**Background**

Flying clubs and hobby pilots want a six-rotor drone (hexacopter) that arrives ready to fly, lifts a small camera or sensor, and can be repaired in the field. They fly from grass, and already own four-cell lithium polymer packs. A small 3D-printing workshop will build 20 a year.

**Goals**

- Carry a 0.4 kg payload strapped on top.
- Hover without payload for 0.16 h on one 14.8 V, 3.3 Ah pack, drawing about 230 W.
- Give a total upward thrust of at least twice the laden weight.
- Hold position, and return by itself if the radio link is lost.
- Change the battery without tools, and a motor or an arm without soldering.
- Keep the motors and electronics within the frame's outline, guarded against handling.

**Constraints**

- Turning propellers stay within a 900 mm circle.
- Take-off mass without payload is at most 2.0 kg.
- Packs measure up to 140 x 30 x 44 mm. They must stay in place at 20 g in a hard landing.
- The motors stay clear of grass 50 mm high when the craft stands on firm ground.
- If the craft tips over sideways on landing, the frame touches the ground before any motor or propeller.
- A knock of 50 N at any motor, from any direction, leaves the structure undamaged.
- A short circuit in one motor's drive must not stop the other five.
- Use is outdoors, in air up to 30 °C, on damp grass but not in rain.
- No moulds or dies can be made for this run. One person assembles each craft by hand.

## Design

## What the flight and the knock demand

I plan on 1.7 kg ready to fly, so 2.1 kg laden, a weight of 20.6 N. Twice that is 41 N of upward thrust.

The knock governs the structure: 50 N is more than five times a rotor's full thrust. At 20 g a 340 g pack pushes with 0.34 x 9.81 x 20 = 67 N. The largest pack allowed, at the same density, weighs about 410 g and pushes with 80 N.

## Rotor circle, arms and battery place

| Choice | Taken | Rejected, and why |
|---|---|---|
| Propeller | 10 inch, motors on a 275 mm radius | 8 inch: induced power rises by 10/8, so 230 W becomes 288 W. 12 inch: with the same tip gap the swept circle is about 945 mm |
| Arm attitude | rising 10° | Level from the same socket: the motor would end 20 mm above ground, and the craft would need legs |
| Arm section | aluminium tube, 12 x 1 | Solid 12 mm PETG rod: about 18 times more flexible, so some 13 mm of sag at full thrust |
| Motor | hung under the pod's deck | Standing on the deck: 24 mm of motor exposed to hands and straps |
| Battery | on edge, inside the hub | Flat: 44 mm does not pass the 31.6 mm window between arm blocks |

The swept circle is about 795 mm and neighbouring tips pass with at least 18 mm between them. The rising arms tilt each rotor inward, which costs 1.5% of the lift. The motors end about 58 mm above the ground.

The hub is two lobed plates, 4 mm thick, with six blocks between them. The top plate is 156 mm across; the bottom plate, 166 mm across, is the landing surface. Standoffs carry the top plate 12 mm above the blocks.

## One rotor axis

Each bought 2312 outrunner turns 850 rpm/V. Its torque constant is 60/(2π x 850) = 0.0112 N m/A, so 14.5 A gives 0.16 N m, and 9.3 N of thrust with a 10 x 4.5 propeller. Laden hover needs 20.6/(6 x cos 10°) = 3.5 N a rotor, hence about 0.06 N m, against an estimated lasting 0.12 N m. Drive is direct, and two 4 x 9 x 4 bearings in the motor carry the thrust.

Six rotors lift 6 x 9.3 x cos 10° = 55 N.

## Following the 50 N knock into the hub

**Tube.** It leaves the block 202 mm from the motor. Its section modulus is 88 mm³, so the root sees 50 x 202/88 = 115 MPa, under half the yield of 6061-T6. The pin hole lies deeper in the socket, where the moment has fallen. At full thrust the tube bends 0.7 mm. Carbon would save about 45 g over six arms, but the two locking holes would cut its fibres, so I accept the aluminium.

**Socket.** The tube is bonded 24.7 mm deep. The moment at mid-depth is 50 x 215 = 10.7 N m, so the peak pressure on the plastic is about 6M/(dL²) = 9 MPa. A collar on the block's inner face provides this depth.

**Plates.** The block acts as a lever between the bottom plate's key and the standoff's seat, 57 mm apart. The worst direction gives 50 x 221/57 = 194 N at the top plate and a little less at the bottom one; I take 195 N for both.

**Standoff.** That force makes 2.5 N m at its foot. Over the foot's 6 mm half-width this lifts with 420 N, against a preload of 0.5 N m/(0.2 x 4 mm) = 625 N, so a freshly tightened foot does not tip. One edge unloads, though, and the other presses harder on the plastic, which is to be tested. PETG also creeps: with a third of the preload gone the foot would tip, so what remains after months must be measured before release. The 7 mm shank sees 195 x 10.4/34 = 60 MPa just above the foot, far below yield.

**Sideways.** A tangential knock twists the block with 50 x 210 = 10.5 N m. The key alone would see about 38 MPa on average on its straight flanks, and more toward their ends, which printed PETG may not bear. Two clamped screws share the twist, but in an amount I can't calculate. This is the weakest joint. A larger key would leave too little of the block's foot around it, so a rim on the bottom plate, 3 mm high and 5 mm thick, encloses the whole foot and bears the twist without the screws' help. Key and rim have the same 0.15 mm of play, and the rim, being longer, meets the foot first. Summed over the pressed walls, length times lever squared is about 2700 mm³. The foot's inner corners, 15.5 mm off its middle, therefore press with some 10500 x 15.5/2700 = 60 N on each millimetre of wall. That is 20 MPa on the plastic, and 6 x 60 x 1.5/5² = 22 MPa at the rim's root, where it pulls the printed layers apart; this is to be tested.

## Pods that guard and cool the motor

The motor hangs in a 34 mm pocket, 3 mm clear all round, and ends 27 mm under the deck. The keel lies at 28 mm. The pod's sloping faces alone would leave up to 6 mm of the bell bare at the sides, so a skirt 2.5 mm thick carries the pocket's wall down to 27.5 mm all round. When the craft tips, the hub and the pods' keels or skirts touch first, with about 2 mm left for the motor; the propeller tips are well clear.

Ducts from the underside and grooves from the shaft hole feed air to the motor's base. The skirt closes the air's way out at the sides, but the gap round the bell, π(17² - 14²) = 290 mm², is still wider than the inlets' 230 mm². A full-power burst may bring the motor to about 80 °C on a 30 °C day, an estimate that leaves out any hindrance by the skirt and is to be tested. The pods are therefore ASA, which softens near 95 °C.

## Pieces for twenty craft a year

With no moulds or dies, the shaped plastic is printed, and the precise bores are drilled afterwards in jigs.

| Piece | Count | Material | Process | What it asks of the shape |
|---|---|---|---|---|
| Bottom plate | 1 | PETG | filament printed flat | bosses and rims upward, the plate's own pull along layers |
| Top plate | 1 | PETG | printed outer face down | seats open upward on the bed |
| Arm block | 6 | PETG | printed upright, socket drilled | sloped collar underside, roofed socket |
| Motor pod | 6 | ASA | printed deck down, socket drilled | flat deck, roofed cross holes |
| Battery tray | 1 | PETG | printed floor down | ribs and bosses upward |
| Arm tube | 6 | aluminium 6061-T6 | sawn, drilled in a jig, anodised | plain tube, square ends |
| Standoff | 6 | aluminium 6061-T6 | turned from hexagon bar, anodised | one axis |
| Distribution board | 1 | FR4 | four-layer board, coated | flat outline |
| Tray liner | 1 | PET | laser cut film | flat outline |
| Battery pad | 1 | foam | laser cut | constant width |

Motors, propellers, collet adapters, 30 A speed controllers, connectors, flight electronics, strap, spacers, inserts and screws are bought.

## Holding and changing the pack

The tray's ribs stand 31 mm apart and 44.9 mm is free above its floor, so the largest pack fits. It slides in at the nose against a rear stop. A strap across the nose closes the bay, and a foam pad takes up the height. The film liner keeps screw heads off the soft pack.

## Current and leads

Six motors at 14.5 A draw 87 A. The battery connector is rated 90 A peak but only 45 A lasting, so full throttle is for bursts. On the distribution board each controller has its own 25 A fuse.

Three leads run from each motor through its tube. Their plug is 9.2 mm over its corners and passes the 10 mm bore, so the locking pin and set screw enter only the upper wall. The plug meets its socket beside the block, in reach through a window. The GPS lead is long enough to lay the top plate aside.

The GPS unit has no compass, because motor currents would mislead one anywhere in the hub. Heading comes from the gyroscopes and the GPS track.

## Building it and taking it apart

1. Melt in the inserts; wire the board and screw it to the bottom plate.
2. Bond pod, tube and block in a jig that keeps the deck level across the arm. Fit set screw and standoff.
3. Pass each motor's plug through its arm, then screw in the motor.
4. Screw the arms to the bottom plate and join the plugs.
5. Fit the tray with its electronics, then the top plate, propellers and battery.

A motor comes out by its plug and four screws, once its propeller and collet adapter are off. An arm needs the top plate removed, then its plug, one tie and two screws.

## Check against the brief

The compass and the main fuse are not yet in the model that follows; no craft may be released before both are.

| Target | Verdict |
|---|---|
| 0.4 kg payload | met on thrust, 55 N by calculation against 20.6 N laden; it straps through the ring holes, clear of the GPS |
| 0.16 h hover at 230 W | to be tested; 0.16 x 230 = 37 Wh of the pack's 49 Wh. Laden, power grows with mass^1.5 and leaves about 7 minutes |
| Thrust twice laden weight | 2.7 times by calculation; to be tested |
| Position hold and return | missed for a link lost just after take-off, because without a compass the craft needs a short run first; a compass must be added on a mast above the hub, its height found by measuring at full current, and it takes room from the payload; the rest is to be tested |
| Battery without tools; motor or arm without soldering | met, if spare motors and arms come with their plugs on and the packs carry an XT90; which plugs the pilots' own packs have is to be asked |
| Motors and electronics guarded | partly missed; the skirts cover the bells' sides, but the bells' ends stay bare underneath, and the shafts, aerials and battery connector reach out, as the compass will on its mast; does the buyer accept these five? |
| 900 mm circle | met, 795 mm |
| 2.0 kg | 1.7 kg estimated; to be weighed |
| Packs to 140 x 30 x 44 mm | met: 31 mm between the ribs, 44.9 mm of height, and a nose left open for the length |
| Pack held at 20 g | to be tested; strap estimated at 110 N against 80 N for the largest pack |
| 50 mm grass | met, 58 mm |
| Frame touches first | met by about 2 mm when the craft tips onto its pods; flipped right over, it lands on its propellers, and if the buyer counts that as tipping, guards must rise above them |
| 50 N knock | tube and standoff hold by calculation, the standoff while its preload lasts; the rim round the block's foot, inserts, sideways twist and the plastic under the standoff's foot to be tested |
| One short stops one rotor | to be tested for the six drives; missed for the common battery lead, which has no fuse, so a short there can set the pack alight; a main fuse must sit in each pack's positive lead, close to the pack, rated above 87 A and slow enough for a 25 A fuse to blow first; its type, its holder's place and who fits it to packs already owned are to be worked out |
| 30 °C, damp grass | to be tested; the board is coated, the motors are open |
| No moulds or dies | met; the shaped pieces are printed, sawn, turned, routed or laser cut |
| One person builds it by hand | not shown yet; jigs and a ring stand hold the work, and a first build must be done alone |

design.py (build123d, millimetres) builds the pieces and their assembly, and ends with product, the parts list, where each made piece names the folder of its shop programs. Its other words: bodies: what moves as one, the first standing still; joins: how the copies of a body hold; joints: a tree, each at 0 in the pose drawn; flexible: thin and springy; cables: drawn only; order: each copy with the way it comes from, and how far; show: about six seconds of the product at work; in_place: wound, tied or threaded where it sits; yearly: how many are made in a year; spec: the ratings, loads, sizes and flows of such a product; drives: what moves each axis; tools: tool points with their payload; balances: it walks, flies, swims or balances. Part 1 of 2:

FILE: design.py
"""Hexacopter: a printed hub, six rising tube arms and six pods, each with its motor hung inside."""
import math

from build123d import *


# Layout
MOTOR_R = 275
DECK_Z = 86
DIHEDRAL = 10
NOSE = 30  # between two arms
ROTORS = {1: 300, 2: 120, 3: 60, 4: 240, 5: 0, 6: 180}  # rotor number: direction of its arm
CLOCKWISE, ANTICLOCKWISE = (1, 3, 6), (2, 4, 5)

# Fastenings
M3_CLEAR, M3_CORE, M3_INSERT, M3_INSERT_L = 3.4, 2.5, 4, 5
M3_HEAD, FLOOR_SINK, TRAY_SINK = 6.72, 0.3, 0.1  # ISO 10642 head, and how far it lies under its face
M2_CLEAR, M2_INSERT, M2_INSERT_L = 2.2, 3, 3
M4_INSERT, M4_INSERT_L = 5, 6
LEAD_IN, PUSH_PLAY, GRIP = 0.5, 0.15, 0.04

# Hub plates
PLATE_R, PLATE_T = 78, 4
SCALLOP_R, SCALLOP_AT = 34, 92
RING_HOLE_D, RING_HOLE_AT = 18, 28.5
STANDOFF_AT = 68.5
POST_AT = 39
FLOOR_HOLES = ((14, 0), (24, 30), (POST_AT, 30))  # radius and first angle of each ring of six
BOSS_D, BOSS_H, RELIEF_W, RELIEF_H = 8, 1.5, 8, 1
SEAT_H, SEAT_PLAY = 1.75, 0.3  # seats under the top plate
KEY_AT, KEY_L, KEY_W, KEY_H = 65, 25, 4, 3  # locates a block
RIM_W, RIM_H = 5, 3  # encloses a block's foot, and takes the side knocks on its arm

# Arm blocks
BLOCK_IN, BLOCK_H = 60, 46
WINDOW_EDGE = 1.5  # the inner corners are rounded, to pass the largest pack
TOP_GAP = 12
STANDOFF_D, STANDOFF_AF, STANDOFF_FOOT = 7, 12, 2.5  # carries the top plate over its gap
STANDOFF_FILLET, STANDOFF_CHAMFER, STANDOFF_THREAD_L, STANDOFF_DRILL_L = 0.6, 0.2, 7, 8.5
STUD_D, STUD_PITCH, UNDERCUT_W, PIN_D, PIN_DROP = 4, 0.7, 1.5, 3, 8.5  # the standoff's stud, whose pin ends flush with the tube's bore
STANDOFF_H = TOP_GAP + SEAT_H
FOOT_SCREWS = ((71.5, -7.5), (71.5, 7.5))
COLLAR_IN, COLLAR_W, COLLAR_Z, COLLAR_CORNER = 51, 17, 21, 2.6  # lengthens the socket to two diameters
TUNNEL_AT, TUNNEL_Z, TUNNEL_W, TUNNEL_H = 59, 24, 1.5, 3.2  # for the tie of the motor's connector
TOP_Z = PLATE_T + BLOCK_H + TOP_GAP

# Arms
TUBE_D, TUBE_DROP = 12, 13
TUBE_WALL, TUBE_L, TUBE_CHAMFER = 1, 204, 0.3
SOCKET_L, BOND_LINE, PIN_HOLE_D, POINT_HOLE_D = 24, 0.1, 3.4, 2.2
SOCKET_D, TUBE_BORE = TUBE_D + 2 * BOND_LINE, TUBE_D - 2 * TUBE_WALL

# Pods, measured from where the motor axis meets the deck
POD_L, POD_IN, POD_W = 75, 47, 55
CHINE_W, CHINE_DROP, KEEL_DROP = 40, 20, 28
SKIRT_T, SKIRT_DROP = 2.5, 27.5  # the pocket's wall below the sloping faces, past the motor's end
SHAFT_HOLE_D, POCKET_D, SET_SCREW_AT = 9, 34, 28
DECK_T, CHANNEL_W, INSERT_SINK = 3, 9, 1
SET_SCREW_D, SET_SCREW_L, POINT_D = 3, 8, 0.75  # ISO 4027
DUCTS = [Vector(x * 20.5, y * 13) for x in (-1, 1) for y in (-1, 1)]
DUCT_D, PORT_D, PORT_DROP, GROOVE_W, GROOVE_H = 9, 8, 7.2, 5, 1.4
MOTOR_SCREWS = [Vector(r, 0).rotate(Axis.Z, a) for r, a in ((8, 45), (9.5, 135), (8, 225), (9.5, 315))]  # 16 x 19 motor seat
TUBE_OUT = POD_IN - SOCKET_L
TUBE_IN = TUBE_OUT + TUBE_L

# Motor 2312, measured from its mounting face; it ends inside the keel and the skirt, which meet the ground first
MOTOR_D, MOTOR_L, BASE_T = 28, 24, 3.5
STACK_D, STACK_L, STACK_DROP, TEETH, MAGNETS = 23, 12, 5.5, 12, 14
SHAFT_D, SHAFT_OUT = 4, 13.5
RACE_D, RACE_W, RACE_SPLIT = 9, 4, 5.6  # bearing 684
RACE_DROPS = (RACE_W, MOTOR_L - 4)

# Collet adapter, measured from its jaws' end, and propeller
COLLET_D, COLLET_NECK_D, COLLET_CONE_L, COLLET_BODY_L, COLLET_BORE_L, COLLET_SLIT = 8.4, 6.2, 7.8, 9.5, 8, 0.5
ADAPTER_L, PROP_BORE, PROP_THREAD_L = 27, 5, 13  # M5
DRIVER_D, DRIVER_Z, DRIVER_H = 14, 0.5, 10
PROP_PITCH, PROP_HUB_D, PROP_HUB_H = 114, 16, 7
BLADE = ((6, 10, 3.6), (18, 16, 2.8), (32, 23, 2.2), (52, 27, 1.9), (78, 25, 1.6), (102, 19, 1.3), (119, 12, 1), (127, 5, 0.7))  # radius, chord, thickness
ROOT_ANGLES = {6: 20, 18: 28}  # near the hub the blade lies flatter than its pitch
ADAPTER_Z = SHAFT_OUT - DECK_T - COLLET_BORE_L  # the floor of its bore stops on the shaft's end
PROP_Z = ADAPTER_Z + DRIVER_Z + DRIVER_H
WASHER_D, WASHER_T = 15, 2

# Distribution board, x toward the nose
BOARD_R, BOARD_T = 55, 1.6
BOARD_Z = PLATE_T + BOSS_H
BOARD_TOP = BOARD_Z + BOARD_T
BOARD_HOLE_D = 3.2
NOTCH_AT, NOTCH_W, NOTCH_CORNER = 50, 18.4, 3  # lets the board lift out past the collars
INLET_ANGLE, INLET_AT, INLET_PITCH, INLET_HOLE_D = 60, 39, 10.9, 3.8  # XT90
INLET_W, INLET_H, INLET_L, PLUG_L, LEAD_LOOP = 20.8, 11, 24.6, 12, 98
TRAY_POSTS = [Vector(POST_AT, 0).rotate(Axis.Z, a) for a in (0, 180, 300)]
BOARD_SCREWS = [Vector(47.5, 0).rotate(Axis.Z, INLET_ANGLE + a) for a in (-18, 18)]
HARNESS_AT, SH_H, SH_PLUG = Vector(-24.5, -37), 4.3, 2  # JST SH

# Speed controllers, x along the arm
ESC_IN, ESC_L, ESC_W, ESC_H, TAPE_T = 22.5, 27, 13, 5, 1
ESC_Z = BOARD_TOP + TAPE_T
SUPPLY_HOLE_AT, SUPPLY_HOLE_Y, SUPPLY_HOLE_D = 14.5, 3.6, 1.6
SIGNAL_HOLE_AT, SIGNAL_HOLE_D = 16, 0.6
TIES_AT, TIE_W, TIE_T, TIE_HEAD = (28, 38), 2.5, 0.8, (4, 3.2, 3.4)
TIE_SLOT_L, TIE_SLOT_W = 4, 1.4
TIE_Y = (ESC_W + TIE_T) / 2

# Motor connectors, MT30: 9.2 over the corners, so that the plug passes the tube. Each pair stands beside its collar, in a side window
MT30_PITCH, MT30_R, MT30_WALL, MT30_SOCKET_L, MT30_NOSE_L, MT30_PLUG_L, MT30_Z = 3.5, 2.6, 0.6, 8, 6, 13, 19.5
MT30_PINS = [Vector(0, MT30_PITCH / math.sqrt(3)).rotate(Axis.Z, a) for a in (240, 0, 120)]
MT30_AT = Vector(TUNNEL_AT - MT30_R, COLLAR_W / 2 + MT30_R) - MT30_PINS[0]
PHASE_D, PHASE_PITCH, LANE = 1.7, 4.5, 2
LOOP_AT, LOOP_TOPS = 44.5, ((47.5, 8, 52.5), (48.5, 11.5, 47), (48.5, 7, 47))  # the slack that lets a plug be pulled

# Battery and its tray, x toward the nose; the bay takes packs up to 140 x 30 x 44
PACK_L, PACK_W, PACK_H, PACK_SIDE = 135, 27, 42, 10  # its leads and its balance socket lie beside the strap
SPACER_AF, SPACER_H, SPACER_STUD_L, SPACER_THREAD_L = 5.5, 7, 6, 5
TRAY_Z, TRAY_T = BOARD_TOP + SPACER_H, 3
TRAY_TOP = TRAY_Z + TRAY_T
TRAY_NOSE, RAMP_L, RAMP_H = 62, 8, 2
LINER_L, LINER_W, LINER_T, LINER_CORNER, LINER_SINK = 94, 12, 0.5, 3, 0.6
RIB_Y, RIB_L, RIB_T, RIB_H, STOP_T, STOP_H = 15.5, 112, 2, 7, 4, 10
WING_VENT, VENT_CORNER, WING_RIM = (13, 18), 3, 6.5
PAD_L, PAD_W, PAD_T, PAD_RAMP, PAD_TOE = 36, 10, 6.5, 9, 1.5  # the pack squeezes it by 28%
STRAP_W, STRAP_T, STRAP_WAY, STRAP_HEAD, BUCKLE = 10, 1.2, 10.4, (4, 3), (3, 12, 6)
LID_BAR, TRAY_BAR, BAR_T, BAR_SLOT = (38, 57.5), (57, TRAY_NOSE), 1.5, (1.5, 2.5)  # from and to of the bars that anchor the strap, and their slots

# Flight electronics
FC_AT, FC_L, FC_W, FC_T, FC_HOLES = Vector(-2, -30), 29, 26, 1.2, 20
FC_BOSS_D, FC_BOSS_H, DAMPER_D, DAMPER_H = 6.4, 2, 4.4, 6
FC_POSTS = [FC_AT + Vector(x, y) * FC_HOLES / 2 for x in (-1, 1) for y in (-1, 1)]
FC_Z = TRAY_TOP + FC_BOSS_H + DAMPER_H
FC_GPS_PORT, FC_RX_PORT = Vector(2, -9.5), Vector(-3, 8.5)
GPS_AT, GPS_W, GPS_H, PATCH_W, PATCH_CORNER = Vector(0, -45), 20, 8, 18, 1.5
RX_AT, RX_L, RX_W, RX_T = Vector(23, -23.5), 18, 11, 3
AERIAL_ANGLES, AERIAL_AT, AERIAL_LIFT, AERIAL_RISE, AERIAL_D, AERIAL_L = (120, 300), 46, 4, 35, 3, 70  # one on each side of the pack, out through a window
LUG_W, LUG_L, COAX_D, COAX_WAY, COAX_SINK = 7, 8, 1.1, 3, 1.8

UP = (Align.CENTER, Align.CENTER, Align.MIN)
DOWN = (Align.CENTER, Align.CENTER, Align.MAX)
OUTWARD = (Align.MIN, Align.CENTER, Align.MIN)

FLIP = Rot(180, 0, 0)
POD = Pos(MOTOR_R, 0, DECK_Z) * Rot(0, -DIHEDRAL, 0)
TUBE = POD * Pos(-TUBE_IN, 0, -TUBE_DROP)
BAY = Rot(0, 0, NOSE)
SLOPE = Vector(1, 0, 0).rotate(Axis.Y, -DIHEDRAL)
PIN_ON_TUBE = (STANDOFF_AT - TUBE.position.X) / SLOPE.X
POINT_ON_TUBE = TUBE_IN - SET_SCREW_AT
SOCKET = Plane(TUBE.position - Vector(0, 0, PLATE_T), x_dir=(0, 1, 0), z_dir=SLOPE)  # the shoulder in the block
BLOCK_SOCKET_L = (PLATE_R - SOCKET.origin.X) / SLOPE.X
ESC_ANGLES = [a - NOSE for a in ROTORS.values()]
PLUG_SIDES = [-1 if a % 180 == 150 else 1 for a in ESC_ANGLES]  # away from the pack
AERIAL_ROOTS = [Rot(0, 0, a) * Pos(AERIAL_AT, 0, TRAY_T + AERIAL_LIFT) * Rot(0, 90 - AERIAL_RISE, 0) for a in AERIAL_ANGLES]  # on the tray


def hub_outline():
    with BuildSketch() as outline:
        Circle(PLATE_R)
        with PolarLocations(SCALLOP_AT, 6, 30):
            Circle(SCALLOP_R, mode=Mode.SUBTRACT)
    return outline.sketch


def foot_outline(grow=0):
    """A block's foot has the outline of the plates' lobe."""
    with BuildSketch() as foot:
        add(hub_outline())
        with Locations((BLOCK_IN, 0)):
            Rectangle(PLATE_R, BLOCK_IN, align=(Align.MIN, Align.CENTER), mode=Mode.INTERSECT)
        fillet(foot.vertices().group_by(Axis.X)[0], WINDOW_EDGE)
        if grow:
            offset(amount=grow)
    return foot.sketch


def lying_hole(d):
    """A hole that lies in the print: its roof, toward +y, is two slopes and a short bridge"""
    shoulder, bridge = d / 2 * math.sin(math.radians(45)), d / 2 * math.tan(math.radians(22.5))
    with BuildSketch() as hole:
        Circle(d / 2)
        Polygon((0, 0), (shoulder, shoulder), (bridge, d / 2), (-bridge, d / 2), (-shoulder, shoulder), align=None)
    return hole.sketch


def turned(points, angle):
    return [Vector(p).rotate(Axis.Z, angle) for p in points]


def make_bottom_plate():
    seats = turned(TRAY_POSTS + BOARD_SCREWS, NOSE)
    pocket, rim = foot_outline(PUSH_PLAY), foot_outline(PUSH_PLAY + RIM_W)
    with BuildPart() as plate:
        # The lobes grow to carry the rims
        with BuildSketch():
            add(hub_outline())
            with PolarLocations(0, 6):
                add(rim)
        extrude(amount=PLATE_T)
        # A key under each block
        with BuildSketch(Plane.XY.offset(PLATE_T)):
            with PolarLocations(KEY_AT, 6):
                SlotOverall(KEY_L, KEY_W, rotation=90)
        extrude(amount=KEY_H)
        chamfer(plate.edges().group_by(Axis.Z)[-1], LEAD_IN)
        # A rim round each block's foot
        with BuildSketch(Plane.XY.offset(PLATE_T)):
            with PolarLocations(0, 6):
                add(rim)
                add(pocket, mode=Mode.SUBTRACT)
        extrude(amount=RIM_H)
        for radius, first in FLOOR_HOLES:
            with PolarLocations(radius, 6, first):
                Hole(M3_CLEAR / 2)
        # Bosses under the distribution board, and reliefs under its solder joints, which the floor's holes drain
        with BuildSketch(Plane.XY.offset(PLATE_T)):
            with Locations(*seats, *turned([HARNESS_AT], NOSE)):
                Circle(BOSS_D / 2)
        extrude(amount=BOSS_H)
        with Locations(*seats):
            Hole(M3_INSERT / 2)
        with BuildSketch(Plane.XY.offset(PLATE_T)):
            Circle(SUPPLY_HOLE_AT + RELIEF_W / 2)
            with PolarLocations(INLET_AT, 1, NOSE + INLET_ANGLE):
                SlotCenterToCenter(INLET_PITCH, RELIEF_W, rotation=90)
        extrude(amount=-RELIEF_H, mode=Mode.SUBTRACT)
        # Two screws into each block, sunk so that the plate lies flat
        with Locations(FLIP), PolarLocations(0, 6), Locations(*FOOT_SCREWS):
            CounterSinkHole(M3_CLEAR / 2, M3_HEAD / 2 + FLOOR_SINK, PLATE_T, 90)
    return plate.part


def make_top_plate():
    mouth = SCALLOP_AT - SCALLOP_R
    with BuildPart() as plate:
        extrude(hub_outline(), PLATE_T)
        with PolarLocations(RING_HOLE_AT, 6, 30):
            Hole(RING_HOLE_D / 2)
        with PolarLocations(STANDOFF_AT, 6):
            Hole(M3_CLEAR / 2)
        # Seats underneath for the standoffs, the battery's pad and the positioning unit
        with BuildSketch(Plane.XY * BAY):
            with PolarLocations(STANDOFF_AT, 6, -NOSE):
                Circle(STANDOFF_D / 2 + PUSH_PLAY)
            Rectangle(PAD_L + 2 * SEAT_PLAY, PAD_W + 2 * SEAT_PLAY)
            with Locations(GPS_AT):
                RectangleRounded(PATCH_W + 2 * SEAT_PLAY, PATCH_W + 2 * SEAT_PLAY, PATCH_CORNER)
        extrude(amount=SEAT_H, mode=Mode.SUBTRACT)
        # Lead-in for the pack at the nose
        with BuildSketch(Plane.XZ.rotated((0, 0, NOSE))):
            Polygon((mouth, 0), (mouth + RAMP_L, 0), (mouth + RAMP_L, RAMP_H), align=None)
        extrude(amount=RIB_Y + RIB_T, both=True, mode=Mode.SUBTRACT)
        # The strap runs inside the plate, over a bar, from the front ring hole to the nose
        with BuildSketch(Plane.XZ.rotated((0, 0, NOSE))):
            with Locations((RING_HOLE_AT, 0)):
                Rectangle(PLATE_R - RING_HOLE_AT, BAR_T + BAR_SLOT[0], align=Align.MIN)
            with Locations((LID_BAR[0], 0)):
                Rectangle(LID_BAR[1] - LID_BAR[0], BAR_T, align=Align.MIN, mode=Mode.SUBTRACT)
        extrude(amount=STRAP_WAY / 2, both=True, mode=Mode.SUBTRACT)
    return plate.part


def make_arm_block():
    with BuildPart() as block:
        # Collar on the inner face, up to the post's top; its underside slopes so that it prints without support
        with BuildSketch():
            with Locations((COLLAR_IN, 0)):
                RectangleRounded(STANDOFF_AT - COLLAR_IN, COLLAR_W, COLLAR_CORNER, align=(Align.MIN, Align.CENTER))
        extrude(amount=BLOCK_H)
        split(bisect_by=Plane((COLLAR_IN, 0, COLLAR_Z - PLATE_T), z_dir=(1, 0, 1)))
        # The post keeps its foot's outline all the way up
        with BuildSketch():
            add(foot_outline())
        extrude(amount=BLOCK_H)
        with BuildSketch(SOCKET):
            add(lying_hole(SOCKET_D))
        extrude(amount=2 * SOCKET_L, mode=Mode.SUBTRACT)
        with Locations(SOCKET.offset(BLOCK_SOCKET_L)):
            Cone(SOCKET_D / 2, SOCKET_D / 2 + LEAD_IN, 4, mode=Mode.SUBTRACT)
        with BuildSketch(SOCKET):
            add(lying_hole(TUBE_BORE))
        extrude(amount=-TUBE_BORE, mode=Mode.SUBTRACT)
        # Insert for the standoff; its hole opens into the socket, for the pin
        with Locations((STANDOFF_AT, 0, BLOCK_H)):
            Cylinder(M4_INSERT / 2, PIN_DROP + 1, align=DOWN, mode=Mode.SUBTRACT)
        # Tunnel behind the collar for a cable tie
        with BuildSketch(Plane.XY.offset(TUNNEL_Z - PLATE_T)):
            with Locations((TUNNEL_AT + TUNNEL_W, 0)):
                Rectangle(TUNNEL_W + COLLAR_CORNER, COLLAR_W + 2 * TUNNEL_W, align=(Align.MAX, Align.CENTER))
            with Locations((TUNNEL_AT, 0)):
                RectangleRounded(TUNNEL_AT - COLLAR_IN, COLLAR_W, COLLAR_CORNER, align=(Align.MAX, Align.CENTER), mode=Mode.SUBTRACT)
        extrude(amount=TUNNEL_H / 2, both=True, mode=Mode.SUBTRACT)
        # Keyway and inserts in the foot
        with BuildSketch():
            with Locations((KEY_AT, 0)):
                SlotOverall(KEY_L + 2 * PUSH_PLAY, KEY_W + 2 * PUSH_PLAY, rotation=90)
        extrude(amount=KEY_H + 0.6, mode=Mode.SUBTRACT)
        with Locations(*FOOT_SCREWS):
            Cylinder(M3_INSERT / 2, M3_INSERT_L + 2, align=UP, mode=Mode.SUBTRACT)
    return block.part


def make_standoff():
    """Hands the arm's moment to the top plate. Its wide foot spares the plastic, and its stud ends in a pin that locks the tube."""
    shank, stud, pin, c = STANDOFF_D / 2, STUD_D / 2, PIN_D / 2, STANDOFF_CHAMFER
    drill_point = M3_CORE / 2 / math.tan(math.radians(59))
    with BuildPart() as standoff:
        with BuildSketch(Plane.XZ):
            Polygon((0, -PIN_DROP), (pin - c, -PIN_DROP), (pin, c - PIN_DROP), (pin, pin - stud - M4_INSERT_L), (stud, -M4_INSERT_L), (stud, -UNDERCUT_W), (pin, -UNDERCUT_W), (pin, 0),
                    (shank, 0), (shank, STANDOFF_H - c), (shank - c, STANDOFF_H), (M3_CORE / 2, STANDOFF_H), (M3_CORE / 2, STANDOFF_H - STANDOFF_DRILL_L),
                    (0, STANDOFF_H - STANDOFF_DRILL_L - drill_point), align=None)
        revolve(axis=Axis.Z)
        with BuildSketch():
            RegularPolygon(STANDOFF_AF / 2, 6, major_radius=False)
        extrude(amount=STANDOFF_FOOT)
        fillet(standoff.edges().filter_by(GeomType.CIRCLE).filter_by_position(Axis.Z, STANDOFF_FOOT - c, STANDOFF_FOOT + c), STANDOFF_FILLET)
        with Locations((0, 0, STANDOFF_H)):
            Hole(1.5, STANDOFF_THREAD_L)
    return standoff.part


def make_arm_tube():
    with BuildPart() as tube:
        with BuildSketch(Plane.YZ):
            Circle(TUBE_D / 2)
            Circle(TUBE_BORE / 2, mode=Mode.SUBTRACT)
        extrude(amount=TUBE_L)
        chamfer(tube.edges().filter_by(GeomType.CIRCLE), TUBE_CHAMFER)
        # Two holes in the upper wall, for the standoff's pin, which stands upright, and the set screw's point; nothing crosses the bore
        with Locations(Pos(PIN_ON_TUBE, 0, 0) * Rot(0, DIHEDRAL, 0)):
            Cylinder(PIN_HOLE_D / 2, TUBE_D, align=UP, mode=Mode.SUBTRACT)
        with Locations((POINT_ON_TUBE, 0, 0)):
            Cylinder(POINT_HOLE_D / 2, TUBE_D, align=UP, mode=Mode.SUBTRACT)
    return tube.part


def make_motor_pod():
    mouth = Plane((-POD_IN, 0, -TUBE_DROP), x_dir=(0, -1, 0), z_dir=(1, 0, 0))
    with BuildPart() as pod:
        with BuildSketch(Plane.YZ.offset(-POD_IN)):
            Polygon((POD_W / 2, 0), (-POD_W / 2, 0), (-CHINE_W / 2, -CHINE_DROP), (0, -KEEL_DROP), (CHINE_W / 2, -CHINE_DROP), align=None)
        extrude(amount=POD_L)
        # Skirt round the motor's bell
        Cylinder(POCKET_D / 2 + SKIRT_T, SKIRT_DROP, align=DOWN)
        with Locations((0, 0, -DECK_T)):
            Cylinder(POCKET_D / 2, KEEL_DROP, align=DOWN, mode=Mode.SUBTRACT)
        Hole(SHAFT_HOLE_D / 2)
        # Motor screws
        with Locations(*MOTOR_SCREWS):
            Hole(M3_CLEAR / 2)
        with BuildSketch(mouth):
            add(lying_hole(SOCKET_D))
        extrude(amount=SOCKET_L, mode=Mode.SUBTRACT)
        with Locations(mouth):
            Cone(SOCKET_D / 2 + LEAD_IN, SOCKET_D / 2, LEAD_IN, align=UP, mode=Mode.SUBTRACT)
        # Channel for the motor leads, from the pocket to the tube's shoulder
        with BuildSketch(mouth.offset(SOCKET_L)):
            add(lying_hole(TUBE_BORE))
            Rectangle(CHANNEL_W, TUBE_DROP - DECK_T, align=(Align.CENTER, Align.MAX))
        extrude(amount=TUBE_OUT, mode=Mode.SUBTRACT)
        with Locations((-SET_SCREW_AT, 0)):
            Cylinder(M3_INSERT / 2, TUBE_DROP, align=DOWN, mode=Mode.SUBTRACT)
        # Cooling: four ducts from the underside and four grooves from the shaft hole bring air to the motor's base; its bell throws it out at the keel
        with Locations((0, 0, -DECK_T)):
            with Locations(*DUCTS):
                Cylinder(DUCT_D / 2, KEEL_DROP, align=DOWN, mode=Mode.SUBTRACT)
            with PolarLocations(0, 2, 0, 180):
                Box(POCKET_D - 1, GROOVE_W, GROOVE_H, align=UP, mode=Mode.SUBTRACT)
        for duct in DUCTS:
            with BuildSketch(Plane((0, 0, -PORT_DROP), x_dir=duct.rotate(Axis.Z, -90), z_dir=duct)):
                add(lying_hole(PORT_D))
            extrude(amount=duct.length, mode=Mode.SUBTRACT)
    return pod.part


def make_battery_tray():
    wing_in, wing_out = FC_POSTS[0].X - FC_BOSS_D / 2, FC_POSTS[0].Y - FC_BOSS_D / 2
    tail = -PACK_L / 2 - STOP_T
    with BuildPart() as tray:
        with BuildSketch():
            Rectangle(RIB_L, 2 * (RIB_Y + RIB_T))
            with Locations((tail, 0)):
                Rectangle(TRAY_NOSE - tail, PACK_W, align=(Align.MIN, Align.CENTER))
            with Locations(*[Rot(0, 0, a) for a in AERIAL_ANGLES]):
                Rectangle(AERIAL_AT + LUG_L, LUG_W, align=(Align.MIN, Align.CENTER))
            # Wing for the flight controller and the receiver
            with Locations((wing_in, wing_out)):
                RectangleRounded(TRAY_POSTS[2].X + WING_RIM - wing_in, -wing_out, FC_BOSS_D / 2, align=(Align.MIN, Align.MIN))
            with Locations(RX_AT - Vector(0, RX_W / 2)):
                RectangleRounded(RX_L, 2 * RX_W, 1, align=(Align.CENTER, Align.MIN))
            with Locations(FC_AT):
                RectangleRounded(*WING_VENT, VENT_CORNER, mode=Mode.SUBTRACT)  # air for the controller below
        extrude(amount=TRAY_T)
        # Ribs guide the pack to the rear window, and stiffen the floor; the blocks keep it upright
        with BuildSketch(Plane.XZ.offset(RIB_Y), Plane.XZ.offset(-RIB_Y - RIB_T)):
            Trapezoid(RIB_L, TRAY_T + RIB_H, 45, align=(Align.CENTER, Align.MIN))
        extrude(amount=RIB_T)
        with Locations((tail, 0)):
            Box(STOP_T, PACK_W, TRAY_T + STOP_H, align=OUTWARD)
        # Ramp at the nose, and the bar for the strap's eye
        with BuildSketch(Plane.XZ):
            Polygon((TRAY_NOSE - RAMP_L, TRAY_T), (TRAY_NOSE, TRAY_T - RAMP_H), (TRAY_NOSE, TRAY_T), align=None)
        extrude(amount=RIB_Y, both=True, mode=Mode.SUBTRACT)
        with Locations((TRAY_BAR[0] - BAR_SLOT[1], 0)):
            Box(BAR_SLOT[1], STRAP_WAY, TRAY_T, align=OUTWARD, mode=Mode.SUBTRACT)
        with Locations((TRAY_BAR[0], 0, BAR_T)):
            Box(RAMP_L, STRAP_WAY, TRAY_T, align=OUTWARD, mode=Mode.SUBTRACT)
        # Lugs for the aerials, and a way under the pack for the far one's lead
        with PolarLocations(AERIAL_AT, 2, AERIAL_ANGLES[0]):
            Box(LUG_L, LUG_W, TRAY_T + AERIAL_LIFT + LUG_L + 2, align=OUTWARD)
        with Locations(*AERIAL_ROOTS):
            with Locations((0, 0, -AERIAL_D / 2)):
                Cylinder(AERIAL_D / 2 + BOND_LINE, 2 * LUG_L, align=UP, mode=Mode.SUBTRACT)
        with Locations((FC_AT.X, 0, TRAY_T - COAX_SINK)):
            Box(COAX_WAY, -2 * FC_AT.Y, COAX_WAY, align=UP, mode=Mode.SUBTRACT)
        with BuildSketch(Plane.XY.offset(TRAY_T)):
            RectangleRounded(LINER_L + 2 * SEAT_PLAY, LINER_W + 2 * SEAT_PLAY, LINER_CORNER)
        extrude(amount=-LINER_SINK, mode=Mode.SUBTRACT)
        with Locations(*FC_POSTS):
            Cylinder(FC_BOSS_D / 2, TRAY_T + FC_BOSS_H, align=UP)
            Hole(M2_INSERT / 2)
        with Locations((0, 0, TRAY_T - LINER_SINK)), Locations(*TRAY_POSTS):
            CounterSinkHole(M3_CLEAR / 2, M3_HEAD / 2 + TRAY_SINK, TRAY_T, 90)
    return tray.part


def pad_outline():
    """From the side: both ends are ramps, whose toes lie sunk in the plate."""
    end, flat = PAD_L / 2, PAD_L / 2 - PAD_RAMP
    return [(-end, 0), (-end, -PAD_TOE), (-flat, -PAD_T), (flat, -PAD_T), (end, -PAD_TOE), (end, 0)]


def make_battery_pad():
    """Soft open-cell polyurethane, 10 kPa at 40%."""
    with BuildPart() as pad:
        with BuildSketch():
            Polygon(*pad_outline(), align=None)
        extrude(amount=PAD_W)
    return pad.part


def make_tray_liner():
    """Keeps the screw heads off the soft pack. It is stuck down between them, and its ends lift for the key."""
    with BuildPart() as liner:
        with BuildSketch():
            RectangleRounded(LINER_L, LINER_W, LINER_CORNER)
        extrude(amount=LINER_T)
    return liner.part


def make_distribution_board():
    with BuildPart() as board:
        with BuildSketch():
            Circle(BOARD_R)
            with PolarLocations(NOTCH_AT, 6, NOSE):
                RectangleRounded(NOTCH_W, NOTCH_W, NOTCH_CORNER, align=(Align.MIN, Align.CENTER), mode=Mode.SUBTRACT)
            with Locations(*TRAY_POSTS, *BOARD_SCREWS):
                Circle(BOARD_HOLE_D / 2, mode=Mode.SUBTRACT)
            with Locations(Rot(0, 0, INLET_ANGLE) * Pos(INLET_AT, 0)), GridLocations(0, INLET_PITCH, 1, 2):
                Circle(INLET_HOLE_D / 2, mode=Mode.SUBTRACT)
            with Locations(*[Rot(0, 0, a) for a in ESC_ANGLES]):
                with Locations(*[(x, side * TIE_Y) for x in TIES_AT for side in (-1, 1)]):
                    SlotOverall(TIE_SLOT_L, TIE_SLOT_W, mode=Mode.SUBTRACT)
                with Locations((SUPPLY_HOLE_AT, SUPPLY_HOLE_Y), (SUPPLY_HOLE_AT, -SUPPLY_HOLE_Y)):
                    Circle(SUPPLY_HOLE_D / 2, mode=Mode.SUBTRACT)
                with Locations((SIGNAL_HOLE_AT, 0)):
                    Circle(SIGNAL_HOLE_D / 2, mode=Mode.SUBTRACT)
        extrude(amount=BOARD_T)
    return board.part


# Bought drive parts

def stator_teeth():
    with BuildSketch() as teeth:
        with PolarLocations(0, TEETH):
            Rectangle(STACK_D / 2 - 0.3, 1.8, align=(Align.MIN, Align.CENTER))
    return teeth.sketch


def make_motor_stator():
    with BuildPart() as stator:
        Cylinder(MOTOR_D / 2, BASE_T, align=DOWN)
        with Locations(*MOTOR_SCREWS):
            Hole(1.5)
        with BuildSketch():
            with PolarLocations(MOTOR_D / 2, 3, -90, 270):
                Trapezoid(10, 8, 72, rotation=90, align=(Align.CENTER, Align.MIN))  # air windows
        extrude(amount=-BASE_T, mode=Mode.SUBTRACT)
        with Locations((-MOTOR_D / 2, 0)):
            Box(1.6, CHANNEL_W - 0.6, BASE_T, align=DOWN)  # lead grommet
        Cylinder(RACE_D / 2 + 1, RACE_DROPS[1], align=DOWN)
        with BuildSketch(Plane.XY.offset(-STACK_DROP)):
            Circle(STACK_D / 2)
            Circle(STACK_D / 2 - 0.8, mode=Mode.SUBTRACT)
            with PolarLocations(STACK_D / 2, TEETH, 180 / TEETH):
                Rectangle(3, 1.4, mode=Mode.SUBTRACT)
            Circle(6.5)
            add(stator_teeth())
        extrude(amount=-STACK_L)
        Hole(RACE_D / 2 - 0.8)
        with Locations(*[(0, 0, -drop) for drop in RACE_DROPS]):
            Cylinder(RACE_D / 2, RACE_W, align=UP, mode=Mode.SUBTRACT)
    return stator.part


def make_motor_winding():
    overhang = 1.3
    with BuildPart() as winding:
        with BuildSketch(Plane.XY.offset(overhang - STACK_DROP)):
            Circle(STACK_D / 2 - 0.9)
            Circle(6.5, mode=Mode.SUBTRACT)
            with PolarLocations(STACK_D / 2, TEETH, 180 / TEETH):
                Rectangle(7, 0.6, mode=Mode.SUBTRACT)
        extrude(amount=-STACK_L - 2 * overhang)
        with BuildSketch(Plane.XY.offset(-STACK_DROP)):
            add(stator_teeth())
        extrude(amount=-STACK_L, mode=Mode.SUBTRACT)
    return winding.part


def make_motor_rotor():
    can, rim, cap, shaft = MOTOR_D / 2, -BASE_T - 0.8, 2.2 - MOTOR_L, SHAFT_D / 2
    with BuildPart() as rotor:
        with BuildSketch(Plane.XZ):
            Polygon((0, -MOTOR_L), (can - 4, -MOTOR_L), (can, cap), (can, rim), (can - 1, rim), (can - 1, cap + 0.6), (can - 2, cap), (RACE_SPLIT / 2, cap), (RACE_SPLIT / 2, -RACE_DROPS[1]),
                    (shaft, -RACE_DROPS[1]), (shaft, 0), (RACE_SPLIT / 2, 0), (RACE_SPLIT / 2, 0.6), (shaft, 0.6), (shaft, SHAFT_OUT - 0.4), (shaft - 0.4, SHAFT_OUT), (0, SHAFT_OUT), align=None)
        revolve(axis=Axis.Z)
        with Locations((0, 0, -STACK_DROP)), PolarLocations(can - 1.5, MAGNETS):
            Box(1.5, 4, STACK_L, align=DOWN)
        with Locations((0, 0, cap)), PolarLocations(7.5, 6):
            Cylinder(2.4, MOTOR_L, align=DOWN, mode=Mode.SUBTRACT)
    return rotor.part


def make_propeller_adapter():
    """The collet: the propeller's nut draws its cone into the driver, and its four jaws close on the plain shaft."""
    bore, stud = (SHAFT_D - GRIP) / 2, PROP_BORE / 2
    with BuildPart() as collet:
        with BuildSketch(Plane.XZ):
            Polygon((bore + LEAD_IN, 0), (COLLET_D / 2, 0), (COLLET_NECK_D / 2, COLLET_CONE_L), (COLLET_NECK_D / 2, COLLET_BODY_L), (stud, COLLET_BODY_L), (stud, ADAPTER_L - LEAD_IN),
                    (stud - LEAD_IN, ADAPTER_L), (0, ADAPTER_L), (0, COLLET_BORE_L), (bore, COLLET_BORE_L), (bore, LEAD_IN), align=None)
        revolve(axis=Axis.Z)
        with PolarLocations(0, 2, 0, 180):
            Box(DRIVER_D, COLLET_SLIT, COLLET_BORE_L - LEAD_IN, align=UP, mode=Mode.SUBTRACT)
    return collet.part


def make_propeller_driver():
    """Its knurled top face drives the propeller."""
    with BuildPart() as driver:
        with Locations((0, 0, DRIVER_Z)):
            Cylinder(DRIVER_D / 2, DRIVER_H, align=UP)
        chamfer(driver.edges().sort_by(Axis.Z)[0], 1.5)
        Cone(COLLET_D / 2, COLLET_NECK_D / 2, COLLET_CONE_L, align=UP, mode=Mode.SUBTRACT)
        Hole(COLLET_NECK_D / 2 + 0.1)
    return driver.part


def make_ring(outside, bore, height):
    with BuildPart() as ring:
        Cylinder(outside / 2, height, align=UP)
        Hole(bore / 2)
    return ring.part


def make_propeller_ccw():
    """10 x 4.5 inch, turning anticlockwise from above: each section outside the root stands at the pitch of its radius."""
    with BuildPart() as propeller:
        for radius, chord, thick in BLADE:
            angle = ROOT_ANGLES.get(radius, math.degrees(math.atan(PROP_PITCH / (2 * math.pi * radius))))
            with BuildSketch(Plane.YZ.offset(radius) * Pos(0, PROP_HUB_H / 2) * Rot(0, 0, angle)):
                with BuildLine():
                    nose, tail = (0.42 * chord, 0), (-0.58 * chord, 0)
                    Spline(nose, (0.33 * chord, 0.55 * thick), (0.08 * chord, 0.85 * thick), (-0.28 * chord, 0.55 * thick), tail)
                    Spline(nose, (0.33 * chord, -0.2 * thick), (0.08 * chord, -0.15 * thick), (-0.28 * chord, -0.05 * thick), tail)
                make_face()
        blade = loft()
        add(blade.rotate(Axis.Z, 180))
        Cylinder(PROP_HUB_D / 2, PROP_HUB_H, align=UP)
        Hole(PROP_BORE / 2 + 0.05)
    return propeller.part


def make_propeller_cw():
    with BuildPart() as propeller:
        mirror(make_propeller_ccw(), about=Plane.XZ)
    return propeller.part


# Bought electrics

def mt30_outline(radius):
    with BuildSketch() as outline:
        Polygon(*MT30_PINS, align=None)
        offset(amount=radius)
    return outline.sketch


def mt30_nose(grow=0):
    """A flat on one corner keys it."""
    with BuildSketch() as nose:
        add(mt30_outline(MT30_R - MT30_WALL + grow / 2))
        split(bisect_by=Plane.XZ.offset(-MT30_PINS[1].Y - MT30_R + 2 * MT30_WALL))
    return nose.sketch


def make_speed_controller():
    with BuildPart() as esc:
        Box(ESC_L, ESC_W, ESC_H, align=OUTWARD)
        fillet(esc.edges().filter_by(Axis.X), 1)
    return esc.part


def make_controller_socket():
    with BuildPart() as socket:
        extrude(mt30_outline(MT30_R), MT30_SOCKET_L)
        extrude(mt30_nose(GRIP), MT30_SOCKET_L + MT30_NOSE_L)
    return socket.part


def make_motor_plug():
    with BuildPart() as plug:
        extrude(mt30_outline(MT30_R), MT30_PLUG_L)
        extrude(mt30_nose(), MT30_NOSE_L + LEAD_IN, mode=Mode.SUBTRACT)
    return plug.part


def make_socket_tie():
    """Through the block's tunnel, round the collar and the controller's socket."""
    corners = [(x, COLLAR_CORNER - COLLAR_W / 2) for x in (COLLAR_IN + COLLAR_CORNER, TUNNEL_AT - COLLAR_CORNER)] + [MT30_AT + pin for pin in MT30_PINS]
    with BuildSketch() as held:
        Polygon(*corners, align=None)
        offset(amount=MT30_R)
    with BuildPart() as tie:
        with BuildSketch():
            offset(held.sketch, TIE_T)
            add(held.sketch, mode=Mode.SUBTRACT)
        extrude(amount=TIE_W / 2, both=True)
        with Locations((COLLAR_IN - TIE_T, COLLAR_W / 2)):
            Box(*TIE_HEAD, align=(Align.MAX, Align.CENTER, Align.CENTER))
    return tie.part


def make_tape(length, width):
    with BuildPart() as tape:
        Box(length, width, TAPE_T, align=UP)
    return tape.part


def make_cable_tie():
    high = BOARD_T + TAPE_T + ESC_H
    with BuildPart() as tie:
        with BuildSketch(Plane.YZ):
            with Locations((0, high / 2)):
                RectangleRounded(ESC_W + 2 * TIE_T, high + 2 * TIE_T, 1)
                Rectangle(ESC_W, high, mode=Mode.SUBTRACT)
        extrude(amount=TIE_W / 2, both=True)
        with Locations((0, TIE_Y + TIE_HEAD[1] / 2, high)):
            Box(*TIE_HEAD, align=DOWN)
    return tie.part


def inlet_nose(grow=0):
    """The nose of an XT90 plug: two cut corners key it."""
    with BuildSketch() as nose:
        Rectangle(INLET_W - 2 + grow, INLET_H - 2 + grow)
        chamfer(nose.vertices().group_by(Axis.X)[-1], 2.5)
    return nose.sketch


def make_battery_socket():
    half = INLET_W / 2
    with BuildPart() as socket:
        with BuildSketch():
            Polygon((INLET_L, half), (1.6, half), (-2.5, half - 4.1), (-2.5, 4.1 - half), (1.6, -half), (INLET_L, -half), align=None)
        extrude(amount=INLET_H)
        with GridLocations(0, INLET_PITCH, 1, 2):
            Cylinder(INLET_HOLE_D / 2 - 0.15, BOARD_T + 1.4, align=DOWN)
        with BuildSketch(Plane.YZ * Pos(0, INLET_H / 2, INLET_L)):
            add(inlet_nose())
        extrude(amount=-10.5, mode=Mode.SUBTRACT)
    return socket.part


def make_battery_plug():
    with BuildPart() as plug:
        Box(PLUG_L, INLET_W, INLET_H, align=(Align.MIN, Align.CENTER, Align.CENTER))
        chamfer(plug.edges().filter_by(Axis.X).group_by(Axis.Y)[-1], 2.5)
        with BuildSketch(Plane.YZ):
            add(inlet_nose(GRIP))
        extrude(amount=-10)
    return plug.part


def make_battery():
    with BuildPart() as pack:
        Box(PACK_L, PACK_W, PACK_H, align=UP)
        fillet(pack.edges().filter_by(Axis.X), 2)
        with Locations((PACK_L / 2, -PACK_SIDE, PACK_H / 2)):
            Box(4, 6, 15, align=OUTWARD)  # balance socket, JST XH
    return pack.part


def make_battery_strap():
    """Its head is caught behind the top plate's bar; it runs down the pack's nose, through the buckle of an eye on the tray's bar, and back up on its hooks"""
    nose, bar_l = PACK_L / 2, TRAY_BAR[1] - TRAY_BAR[0]
    with BuildPart() as strap:
        with BuildSketch(Plane.XZ):
            with BuildLine():
                Polyline(*[(x, TOP_Z + BAR_T) for x in LID_BAR], (nose, TRAY_TOP + PACK_H), (nose, TRAY_TOP), (TRAY_NOSE, TRAY_Z))
                offset(amount=STRAP_T, side=Side.LEFT)
            make_face()
            with Locations((LID_BAR[0], TOP_Z)):
                Rectangle(*STRAP_HEAD, align=(Align.MAX, Align.MIN))
            with Locations((nose, TRAY_TOP)):
                Rectangle(2 * STRAP_T, PACK_H - STRAP_T, align=Align.MIN)
            with Locations((TRAY_NOSE - bar_l / 2, TRAY_Z + BAR_T / 2)):
                RectangleRounded(bar_l + 2 * STRAP_T, BAR_T + 2 * STRAP_T, STRAP_T)
                Rectangle(bar_l, BAR_T, mode=Mode.SUBTRACT)
        extrude(amount=STRAP_W / 2, both=True)
        with Locations((nose, 0, TRAY_TOP)):
            Box(*BUCKLE, align=OUTWARD)
    return strap.part


def make_sh_socket(ways):
    """An upright JST SH socket with its plug in."""
    with BuildPart() as socket:
        Box(2.9, ways + 2, SH_H, align=UP)
        Box(2, ways + 1, SH_H + SH_PLUG, align=UP)
    return socket.part


def make_flight_controller():
    with BuildPart() as fc:
        with BuildSketch():
            RectangleRounded(FC_L, FC_W, 2.5)
            with GridLocations(FC_HOLES, FC_HOLES, 2, 2):
                Circle(M2_CLEAR / 2, mode=Mode.SUBTRACT)
        extrude(amount=FC_T)
        Box(12, 12, 1.4, align=DOWN)  # processor
        with Locations((0, 0, FC_T)):
            with Locations((0, 0), (-5, -3)):
                Box(3, 3, 1, align=UP)  # motion sensor, barometer
            with Locations((FC_L / 2 - 7, 0)):
                Box(7.3, 9, 3.2, align=OUTWARD)  # USB-C, which an angled plug reaches through the window
            with Locations((-FC_L / 2 - 1.5, 0)):
                Box(6, 12, 3, align=OUTWARD)  # harness socket and plug
            for port, ways in ((FC_GPS_PORT, 6), (FC_RX_PORT, 4)):
                with Locations(port):
                    add(make_sh_socket(ways), rotation=(0, 0, 90))
    return fc.part


def make_positioning_unit():
    with BuildPart() as gps:
        Box(GPS_W, GPS_W, GPS_H / 2, align=UP)
        Box(PATCH_W, PATCH_W, GPS_H, align=UP)  # ceramic patch, which looks up through the top plate
        fillet(gps.edges().filter_by(Axis.Z), PATCH_CORNER)
    return gps.part


def make_receiver():
    with BuildPart() as receiver:
        Box(RX_L, RX_W, RX_T, align=UP)
        with Locations((0, -3, RX_T)), GridLocations(RX_L - 4, 0, 2, 1):
            Cylinder(1.2, 2, align=UP)  # U.FL sockets, with the aerials' plugs
    return receiver.part


def make_aerial():
    with BuildPart() as aerial:
        Cylinder(AERIAL_D / 2, AERIAL_L, align=UP)
        fillet(aerial.edges().sort_by(Axis.Z)[-1], 1)
    return aerial.part


def make_damper():
    with BuildPart() as damper:
        Cylinder(DAMPER_D / 2, DAMPER_H, align=UP)
        Cylinder(1, M2_INSERT_L, align=DOWN)
        with Locations((0, 0, DAMPER_H)):
            Hole(1, 3.6)
    return damper.part


# Standard fasteners

def make_button_screw(length):
    with BuildPart() as screw:
        with BuildSketch(Plane.XZ):
            with BuildLine():
                Polyline((1.3, 1.65), (0, 1.65), (0, -length), (1.2, -length), (1.5, 0.3 - length), (1.5, 0), (2.85, 0), (2.85, 0.3))
                RadiusArc((2.85, 0.3), (1.3, 1.65), -3)
            make_face()
        revolve(axis=Axis.Z)
        with BuildSketch(Plane.XY.offset(1.65)):
            RegularPolygon(1, 6, major_radius=False)
        extrude(amount=-1.1, mode=Mode.SUBTRACT)
    return screw.part


def make_flanged_screw(length):
    with BuildPart() as screw:
        add(make_button_screw(length))
        Cylinder(3.45, 0.55, align=UP)
    return screw.part


def make_countersunk_screw(length):
    with BuildPart() as screw:
        with BuildSketch(Plane.XZ):
            Polygon((0, 0), (0, -length), (1.2, -length), (1.5, 0.3 - length), (1.5, -1.86), (M3_HEAD / 2, 0), align=None)
        revolve(axis=Axis.Z)
        with BuildSketch():
            RegularPolygon(1, 6, major_radius=False)
        extrude(amount=-1.3, mode=Mode.SUBTRACT)
    return screw.part


def make_set_screw():
    """Its cone point is at the origin."""
    cone = (SET_SCREW_D - POINT_D) / 2
    with BuildPart() as screw:
        with BuildSketch(Plane.XZ):
            Polygon((0, 0), (POINT_D / 2, 0), (SET_SCREW_D / 2, cone), (SET_SCREW_D / 2, SET_SCREW_L), (0, SET_SCREW_L), align=None)
        revolve(axis=Axis.Z)
        with BuildSketch(Plane.XY.offset(SET_SCREW_L)):
            RegularPolygon(0.75, 6, major_radius=False)
        extrude(amount=-2, mode=Mode.SUBTRACT)
    return screw.part


def make_spacer():
    with BuildPart() as spacer:
        with BuildSketch():
            RegularPolygon(SPACER_AF / 2, 6, major_radius=False)
        extrude(amount=SPACER_H)
        Cylinder(1.5, SPACER_STUD_L, align=DOWN)
        with Locations((0, 0, SPACER_H)):
            Hole(1.5, SPACER_THREAD_L)
    return spacer.part


def make_pan_screw():
    with BuildPart() as screw:
        Cylinder(2, 1.6, align=UP)
        fillet(screw.edges().sort_by(Axis.Z)[-1], 0.8)
        Cylinder(1, 4, align=DOWN)
        with Locations((0, 0, 1.6)), PolarLocations(0, 2, 0, 180):
            Box(2, 0.5, 1, align=DOWN, mode=Mode.SUBTRACT)
    return screw.part


def make_hex_nut(d, across_flats, hex_h, height):
    with BuildPart() as nut:
        with BuildSketch():
            RegularPolygon(across_flats / 2, 6, major_radius=False)
        extrude(amount=hex_h)
        Cylinder(0.47 * across_flats, height, align=UP)
        Hole(d / 2)
    return nut.part


def make_insert(d, outside, length):
    with BuildPart() as insert:
        Cylinder(outside / 2, length, align=DOWN)
        Hole(d / 2)
    return insert.part

# Places
ARMS = [Rot(0, 0, a) for a in ROTORS.values()]
PODS = [arm * POD for arm in ARMS]
MOTORS = [pod * Pos(0, 0, -DECK_T) for pod in PODS]
CONNECTORS = [arm * Pos(MT30_AT.X, side * MT30_AT.Y, MT30_Z) * Rot(0, 0, 90 - 90 * side) for arm, side in zip(ARMS, PLUG_SIDES)]
AERIALS = [BAY * Pos(0, 0, TRAY_Z) * root for root in AERIAL_ROOTS]
POINT_DROP = TUBE_DROP - TUBE_D / 2 + (POINT_HOLE_D - POINT_D) / 2  # the cone seats on the rim of its hole
INLET = BAY * Rot(0, 0, INLET_ANGLE) * Pos(INLET_AT, 0, BOARD_TOP)
RECEIVER = BAY * Pos(RX_AT) * Pos(0, 0, TRAY_TOP + TAPE_T)
GPS = BAY * Pos(GPS_AT) * Pos(0, 0, TOP_Z + SEAT_H - TAPE_T - GPS_H)

if __name__ == "__main__":
    block, tube, motor_pod, standoff = make_arm_block(), make_arm_tube(), make_motor_pod(), make_standoff()
    stator, winding, rotor = make_motor_stator(), make_motor_winding(), make_motor_rotor()
    outer_race, inner_race = make_ring(RACE_D, RACE_SPLIT + 0.1, RACE_W), make_ring(RACE_SPLIT, SHAFT_D, RACE_W)
    adapter, driver, right_hand, left_hand = make_propeller_adapter(), make_propeller_driver(), make_propeller_ccw(), make_propeller_cw()
    esc, esc_tape, tie = make_speed_controller(), make_tape(ESC_L - 2, ESC_W - 2), make_cable_tie()
    socket, plug, socket_tie, aerial = make_controller_socket(), make_motor_plug(), make_socket_tie(), make_aerial()
    m3x6, flanged6, flanged8 = make_button_screw(6), make_flanged_screw(6), make_flanged_screw(8)
    sunk6, sunk10 = make_countersunk_screw(6), make_countersunk_screw(10)
    m2_insert, m3_insert, m4_insert = make_insert(2, M2_INSERT, M2_INSERT_L), make_insert(3, M3_INSERT, M3_INSERT_L), make_insert(4, M4_INSERT, M4_INSERT_L)
    m5_nut, washer = make_hex_nut(PROP_BORE, 8, 4.7, 6.2), make_ring(WASHER_D, PROP_BORE + 0.3, WASHER_T)
    set_screw, pan_screw, damper, spacer = make_set_screw(), make_pan_screw(), make_damper(), make_spacer()
    assembly = Compound(children=[
        Location() * make_bottom_plate(),  # Bottom plate-1
        Pos(0, 0, TOP_Z) * make_top_plate(),  # Top plate-1
        *[arm * Pos(0, 0, PLATE_T) * block for arm in ARMS],  # Arm block
        *[arm * TUBE * tube for arm in ARMS],  # Arm tube
        *[pod * motor_pod for pod in PODS],  # Motor pod
        *[arm * Pos(x, y, PLATE_T) * FLIP * m3_insert for arm in ARMS for x, y in FOOT_SCREWS],  # Block insert
        *[arm * Pos(x, y, FLOOR_SINK) * FLIP * sunk10 for arm in ARMS for x, y in FOOT_SCREWS],  # Block screw
        *[arm * Pos(STANDOFF_AT, 0, TOP_Z - TOP_GAP) * m4_insert for arm in ARMS],  # Standoff insert
        *[arm * Pos(STANDOFF_AT, 0, TOP_Z - TOP_GAP) * Rot(0, 0, 30) * standoff for arm in ARMS],  # Standoff
        *[arm * Pos(STANDOFF_AT, 0, TOP_Z + PLATE_T) * flanged8 for arm in ARMS],  # Top plate screw
        *[pod * Pos(-SET_SCREW_AT, 0, -INSERT_SINK) * m3_insert for pod in PODS],  # Pod insert
        *[pod * Pos(-SET_SCREW_AT, 0, -POINT_DROP) * set_screw for pod in PODS],  # Set screw
        *[motor * stator for motor in MOTORS],  # Motor stator
        *[motor * winding for motor in MOTORS],  # Motor winding
        *[motor * rotor for motor in MOTORS],  # Motor rotor
        *[motor * Pos(0, 0, -drop) * outer_race for motor in MOTORS for drop in RACE_DROPS],  # Motor bearing outer ring
        *[motor * Pos(0, 0, -drop) * inner_race for motor in MOTORS for drop in RACE_DROPS],  # Motor bearing inner ring
        *[pod * Pos(at) * flanged6 for pod in PODS for at in MOTOR_SCREWS],  # Motor screw
        *[pod * Pos(0, 0, ADAPTER_Z) * adapter for pod in PODS],  # Propeller adapter
        *[pod * Pos(0, 0, ADAPTER_Z) * driver for pod in PODS],  # Propeller driver
        *[PODS[n - 1] * Pos(0, 0, PROP_Z) * left_hand for n in CLOCKWISE],  # Propeller CW
        *[PODS[n - 1] * Pos(0, 0, PROP_Z) * right_hand for n in ANTICLOCKWISE],  # Propeller CCW
        *[pod * Pos(0, 0, PROP_Z + PROP_HUB_H) * washer for pod in PODS],  # Prop washer
        *[pod * Pos(0, 0, PROP_Z + PROP_HUB_H + WASHER_T) * m5_nut for pod in PODS],  # Prop lock nut
        *[BAY * Pos(at) * Pos(0, 0, BOARD_Z) * m3_insert for at in TRAY_POSTS + BOARD_SCREWS],  # Floor insert
        BAY * Pos(0, 0, BOARD_Z) * make_distribution_board(),  # Distribution board-1
        *[BAY * Pos(at) * Pos(0, 0, BOARD_TOP) * m3x6 for at in BOARD_SCREWS],  # Board screw
        INLET * make_battery_socket(),  # Battery socket-1
        BAY * Pos(HARNESS_AT) * Pos(0, 0, BOARD_TOP) * make_sh_socket(10),  # Harness socket-1
        *[arm * Pos(ESC_IN + ESC_L / 2, 0, BOARD_TOP) * esc_tape for arm in ARMS],  # Controller tape
        *[arm * Pos(ESC_IN, 0, ESC_Z) * esc for arm in ARMS],  # Speed controller
        *[arm * Pos(x, 0, BOARD_Z) * tie for arm in ARMS for x in TIES_AT],  # Cable tie
        *[at * socket for at in CONNECTORS],  # Controller socket
        *[at * Pos(0, 0, MT30_SOCKET_L) * plug for at in CONNECTORS],  # Motor plug
        *[arm * Pos(0, 0, TUNNEL_Z) * Rot(90 - 90 * side, 0, 0) * socket_tie for arm, side in zip(ARMS, PLUG_SIDES)],  # Socket tie
        *[BAY * Pos(at) * Pos(0, 0, BOARD_TOP) * spacer for at in TRAY_POSTS],  # Spacer
        BAY * Pos(0, 0, TRAY_Z) * make_battery_tray(),  # Battery tray-1
        *[BAY * Pos(at) * Pos(0, 0, TRAY_TOP - LINER_SINK - TRAY_SINK) * sunk6 for at in TRAY_POSTS],  # Tray screw
        BAY * Pos(0, 0, TRAY_TOP - LINER_SINK) * make_tray_liner(),  # Tray liner-1
        *[BAY * Pos(at) * Pos(0, 0, FC_Z - DAMPER_H) * m2_insert for at in FC_POSTS],  # Tray insert
        *[BAY * Pos(at) * Pos(0, 0, FC_Z - DAMPER_H) * damper for at in FC_POSTS],  # Damping post
        BAY * Pos(FC_AT) * Pos(0, 0, FC_Z) * make_flight_controller(),  # Flight controller-1
        *[BAY * Pos(at) * Pos(0, 0, FC_Z + FC_T) * pan_screw for at in FC_POSTS],  # Flight controller screw
        GPS * Pos(0, 0, GPS_H) * make_tape(PATCH_W - 2, PATCH_W - 2),  # GPS tape-1
        GPS * make_positioning_unit(),  # GPS unit-1
        RECEIVER * Pos(0, 0, -TAPE_T) * make_tape(RX_L - 2, RX_W - 2),  # Receiver tape-1
        RECEIVER * make_receiver(),  # Receiver-1
        *[at * aerial for at in AERIALS],  # Aerial
        BAY * Pos(0, PAD_W / 2, TOP_Z + SEAT_H) * Rot(90, 0, 0) * make_battery_pad(),  # Battery pad-1
        BAY * Pos(0, 0, TRAY_TOP) * make_battery(),  # Battery-1
        BAY * make_battery_strap(),  # Battery strap-1
        INLET * Pos(INLET_L, 0, INLET_H / 2) * make_battery_plug(),  # Battery plug-1
    ])


def point(place, at=(0, 0, 0)):
    return [round(v, 3) for v in (place * Pos(*at)).position]


def way(place, along):
    return [round(v, 5) for v in (place * Pos(*along)).position - place.position]


def copies(name, count, group=1):
    """The group-th run of count copies."""
    return [f"{name}-{count * (group - 1) + k + 1}" for k in range(count)]


def cable(d, finish, *runs):
    """runs: a place, then points and directions in it."""
    return {"d": d, "finish": finish, "through": [["frame", point(place, at), way(place, Vector(along).normalized())] for place, *stops in runs for at, along in stops]}


def motor_leads(arm, side):
    """Three phases, side by side: off the motor's base, through the clear tube, and in a loop over into the plug; then from the socket down to the controller."""
    leads = []
    plug_top = MT30_Z + MT30_SOCKET_L + MT30_PLUG_L
    for colour, lane, pin, (x_loop, y_loop, z_loop) in zip(("red rubber", "yellow rubber", "black rubber"), (-1, 1, 0), MT30_PINS, LOOP_TOPS):
        y, x_pin, y_pin = side * lane * LANE, MT30_AT.X + pin.X, side * (MT30_AT.Y + pin.Y)
        leads += [cable(PHASE_D, colour,
                        (arm * POD, ((-MOTOR_D / 2 - 0.8, y, -DECK_T - 2.4), (-1, 0, -0.9))),
                        (arm * TUBE, *[((x, y, -1), (-1, 0, 0)) for x in (POINT_ON_TUBE, PIN_ON_TUBE, 0)]),
                        (arm, ((LOOP_AT, y, plug_top), (0, 0.3 * side, 1)), ((x_loop, side * y_loop, z_loop), (1, 0.9 * side, 0)), ((x_pin, y_pin, plug_top), (0, 0, -1)))),
                  cable(PHASE_D, colour, (arm, ((ESC_IN + ESC_L, side * lane * PHASE_PITCH, ESC_Z + ESC_H / 2), (1, side, 0)), ((x_pin, y_pin, MT30_Z), (0, 0, 1))))]
    return leads


def controller_leads(arm):
    top = ESC_Z + ESC_H - 1.2
    return [cable(d, colour, (arm, ((ESC_IN, y, top), (-1, 0, 0)), ((x, y, BOARD_TOP - 0.6), (-0.25, 0, -1))))
            for d, colour, x, y in ((2, "red rubber", SUPPLY_HOLE_AT, SUPPLY_HOLE_Y), (2, "black rubber", SUPPLY_HOLE_AT, -SUPPLY_HOLE_Y), (1, "white plastic", SIGNAL_HOLE_AT, 0))]


def battery_lead(colour, side):
    """Out of the pack's front end, round the block and under its arm, into the plug."""
    y, start = side * INLET_PITCH / 2, TRAY_TOP + 14
    return cable(4.2, colour,
                 (BAY, ((PACK_L / 2, PACK_SIDE, start - 2.5 * side), (1, 0, 0))),
                 (BAY * Rot(0, 0, INLET_ANGLE / 2), ((LEAD_LOOP - y, -11, start - 6), (0, 1, -0.2)), ((LEAD_LOOP - y, 19, start - 14), (0, 1, -0.2))),
                 (INLET, ((INLET_L + PLUG_L, -y, INLET_H / 2), (-1, 0, 0))))


def harness_core(pin, colour):
    """Ground, 5.3 V, ground, pack voltage and six throttles, from the board up to the flight controller."""
    y = pin - 4.5
    return cable(0.8, f"{colour} plastic",
                 (BAY * Pos(HARNESS_AT), ((0, y, BOARD_TOP + SH_H + SH_PLUG), (0, 0, 1))),
                 (BAY * Pos(FC_AT), ((-FC_L / 2 - 1.5, y, FC_Z + FC_T + 1.5), (1, 0, 0))))


def fc_port(at):
    """The end of a lead, coming down into a socket of the flight controller."""
    return BAY * Pos(FC_AT + at), ((0, 0, FC_Z + FC_T + SH_H + SH_PLUG), (0, 0, -1))


def gps_lead():
    """It lies in a long loop, so that the top plate can be laid aside with the lead plugged in."""
    return cable(1.8, "black plastic",
                 (GPS, ((GPS_W / 2, 3, 2), (1, 0, 0)), ((28, 12, 1), (0, 1, 0)), ((18, 21, -1), (-1, 0, 0)), ((-20, 21, -4), (-1, 0, 0)), ((-29, 13, -6), (0, -1, 0)), ((-14, 5.5, -9), (1, 0, 0))),
                 fc_port(FC_GPS_PORT))


def receiver_core(pin, colour):
    """Ground, 5.3 V and the two serial lines, in one arch."""
    x = pin - 1.5
    return cable(0.8, f"{colour} plastic", (RECEIVER, ((3 + x - RX_L / 2, 3, RX_T), (0, 0, 1)), ((-RX_L, 2, 21 + x), (-1, 0, 0))), fc_port(FC_RX_PORT - Vector(x, 0)))
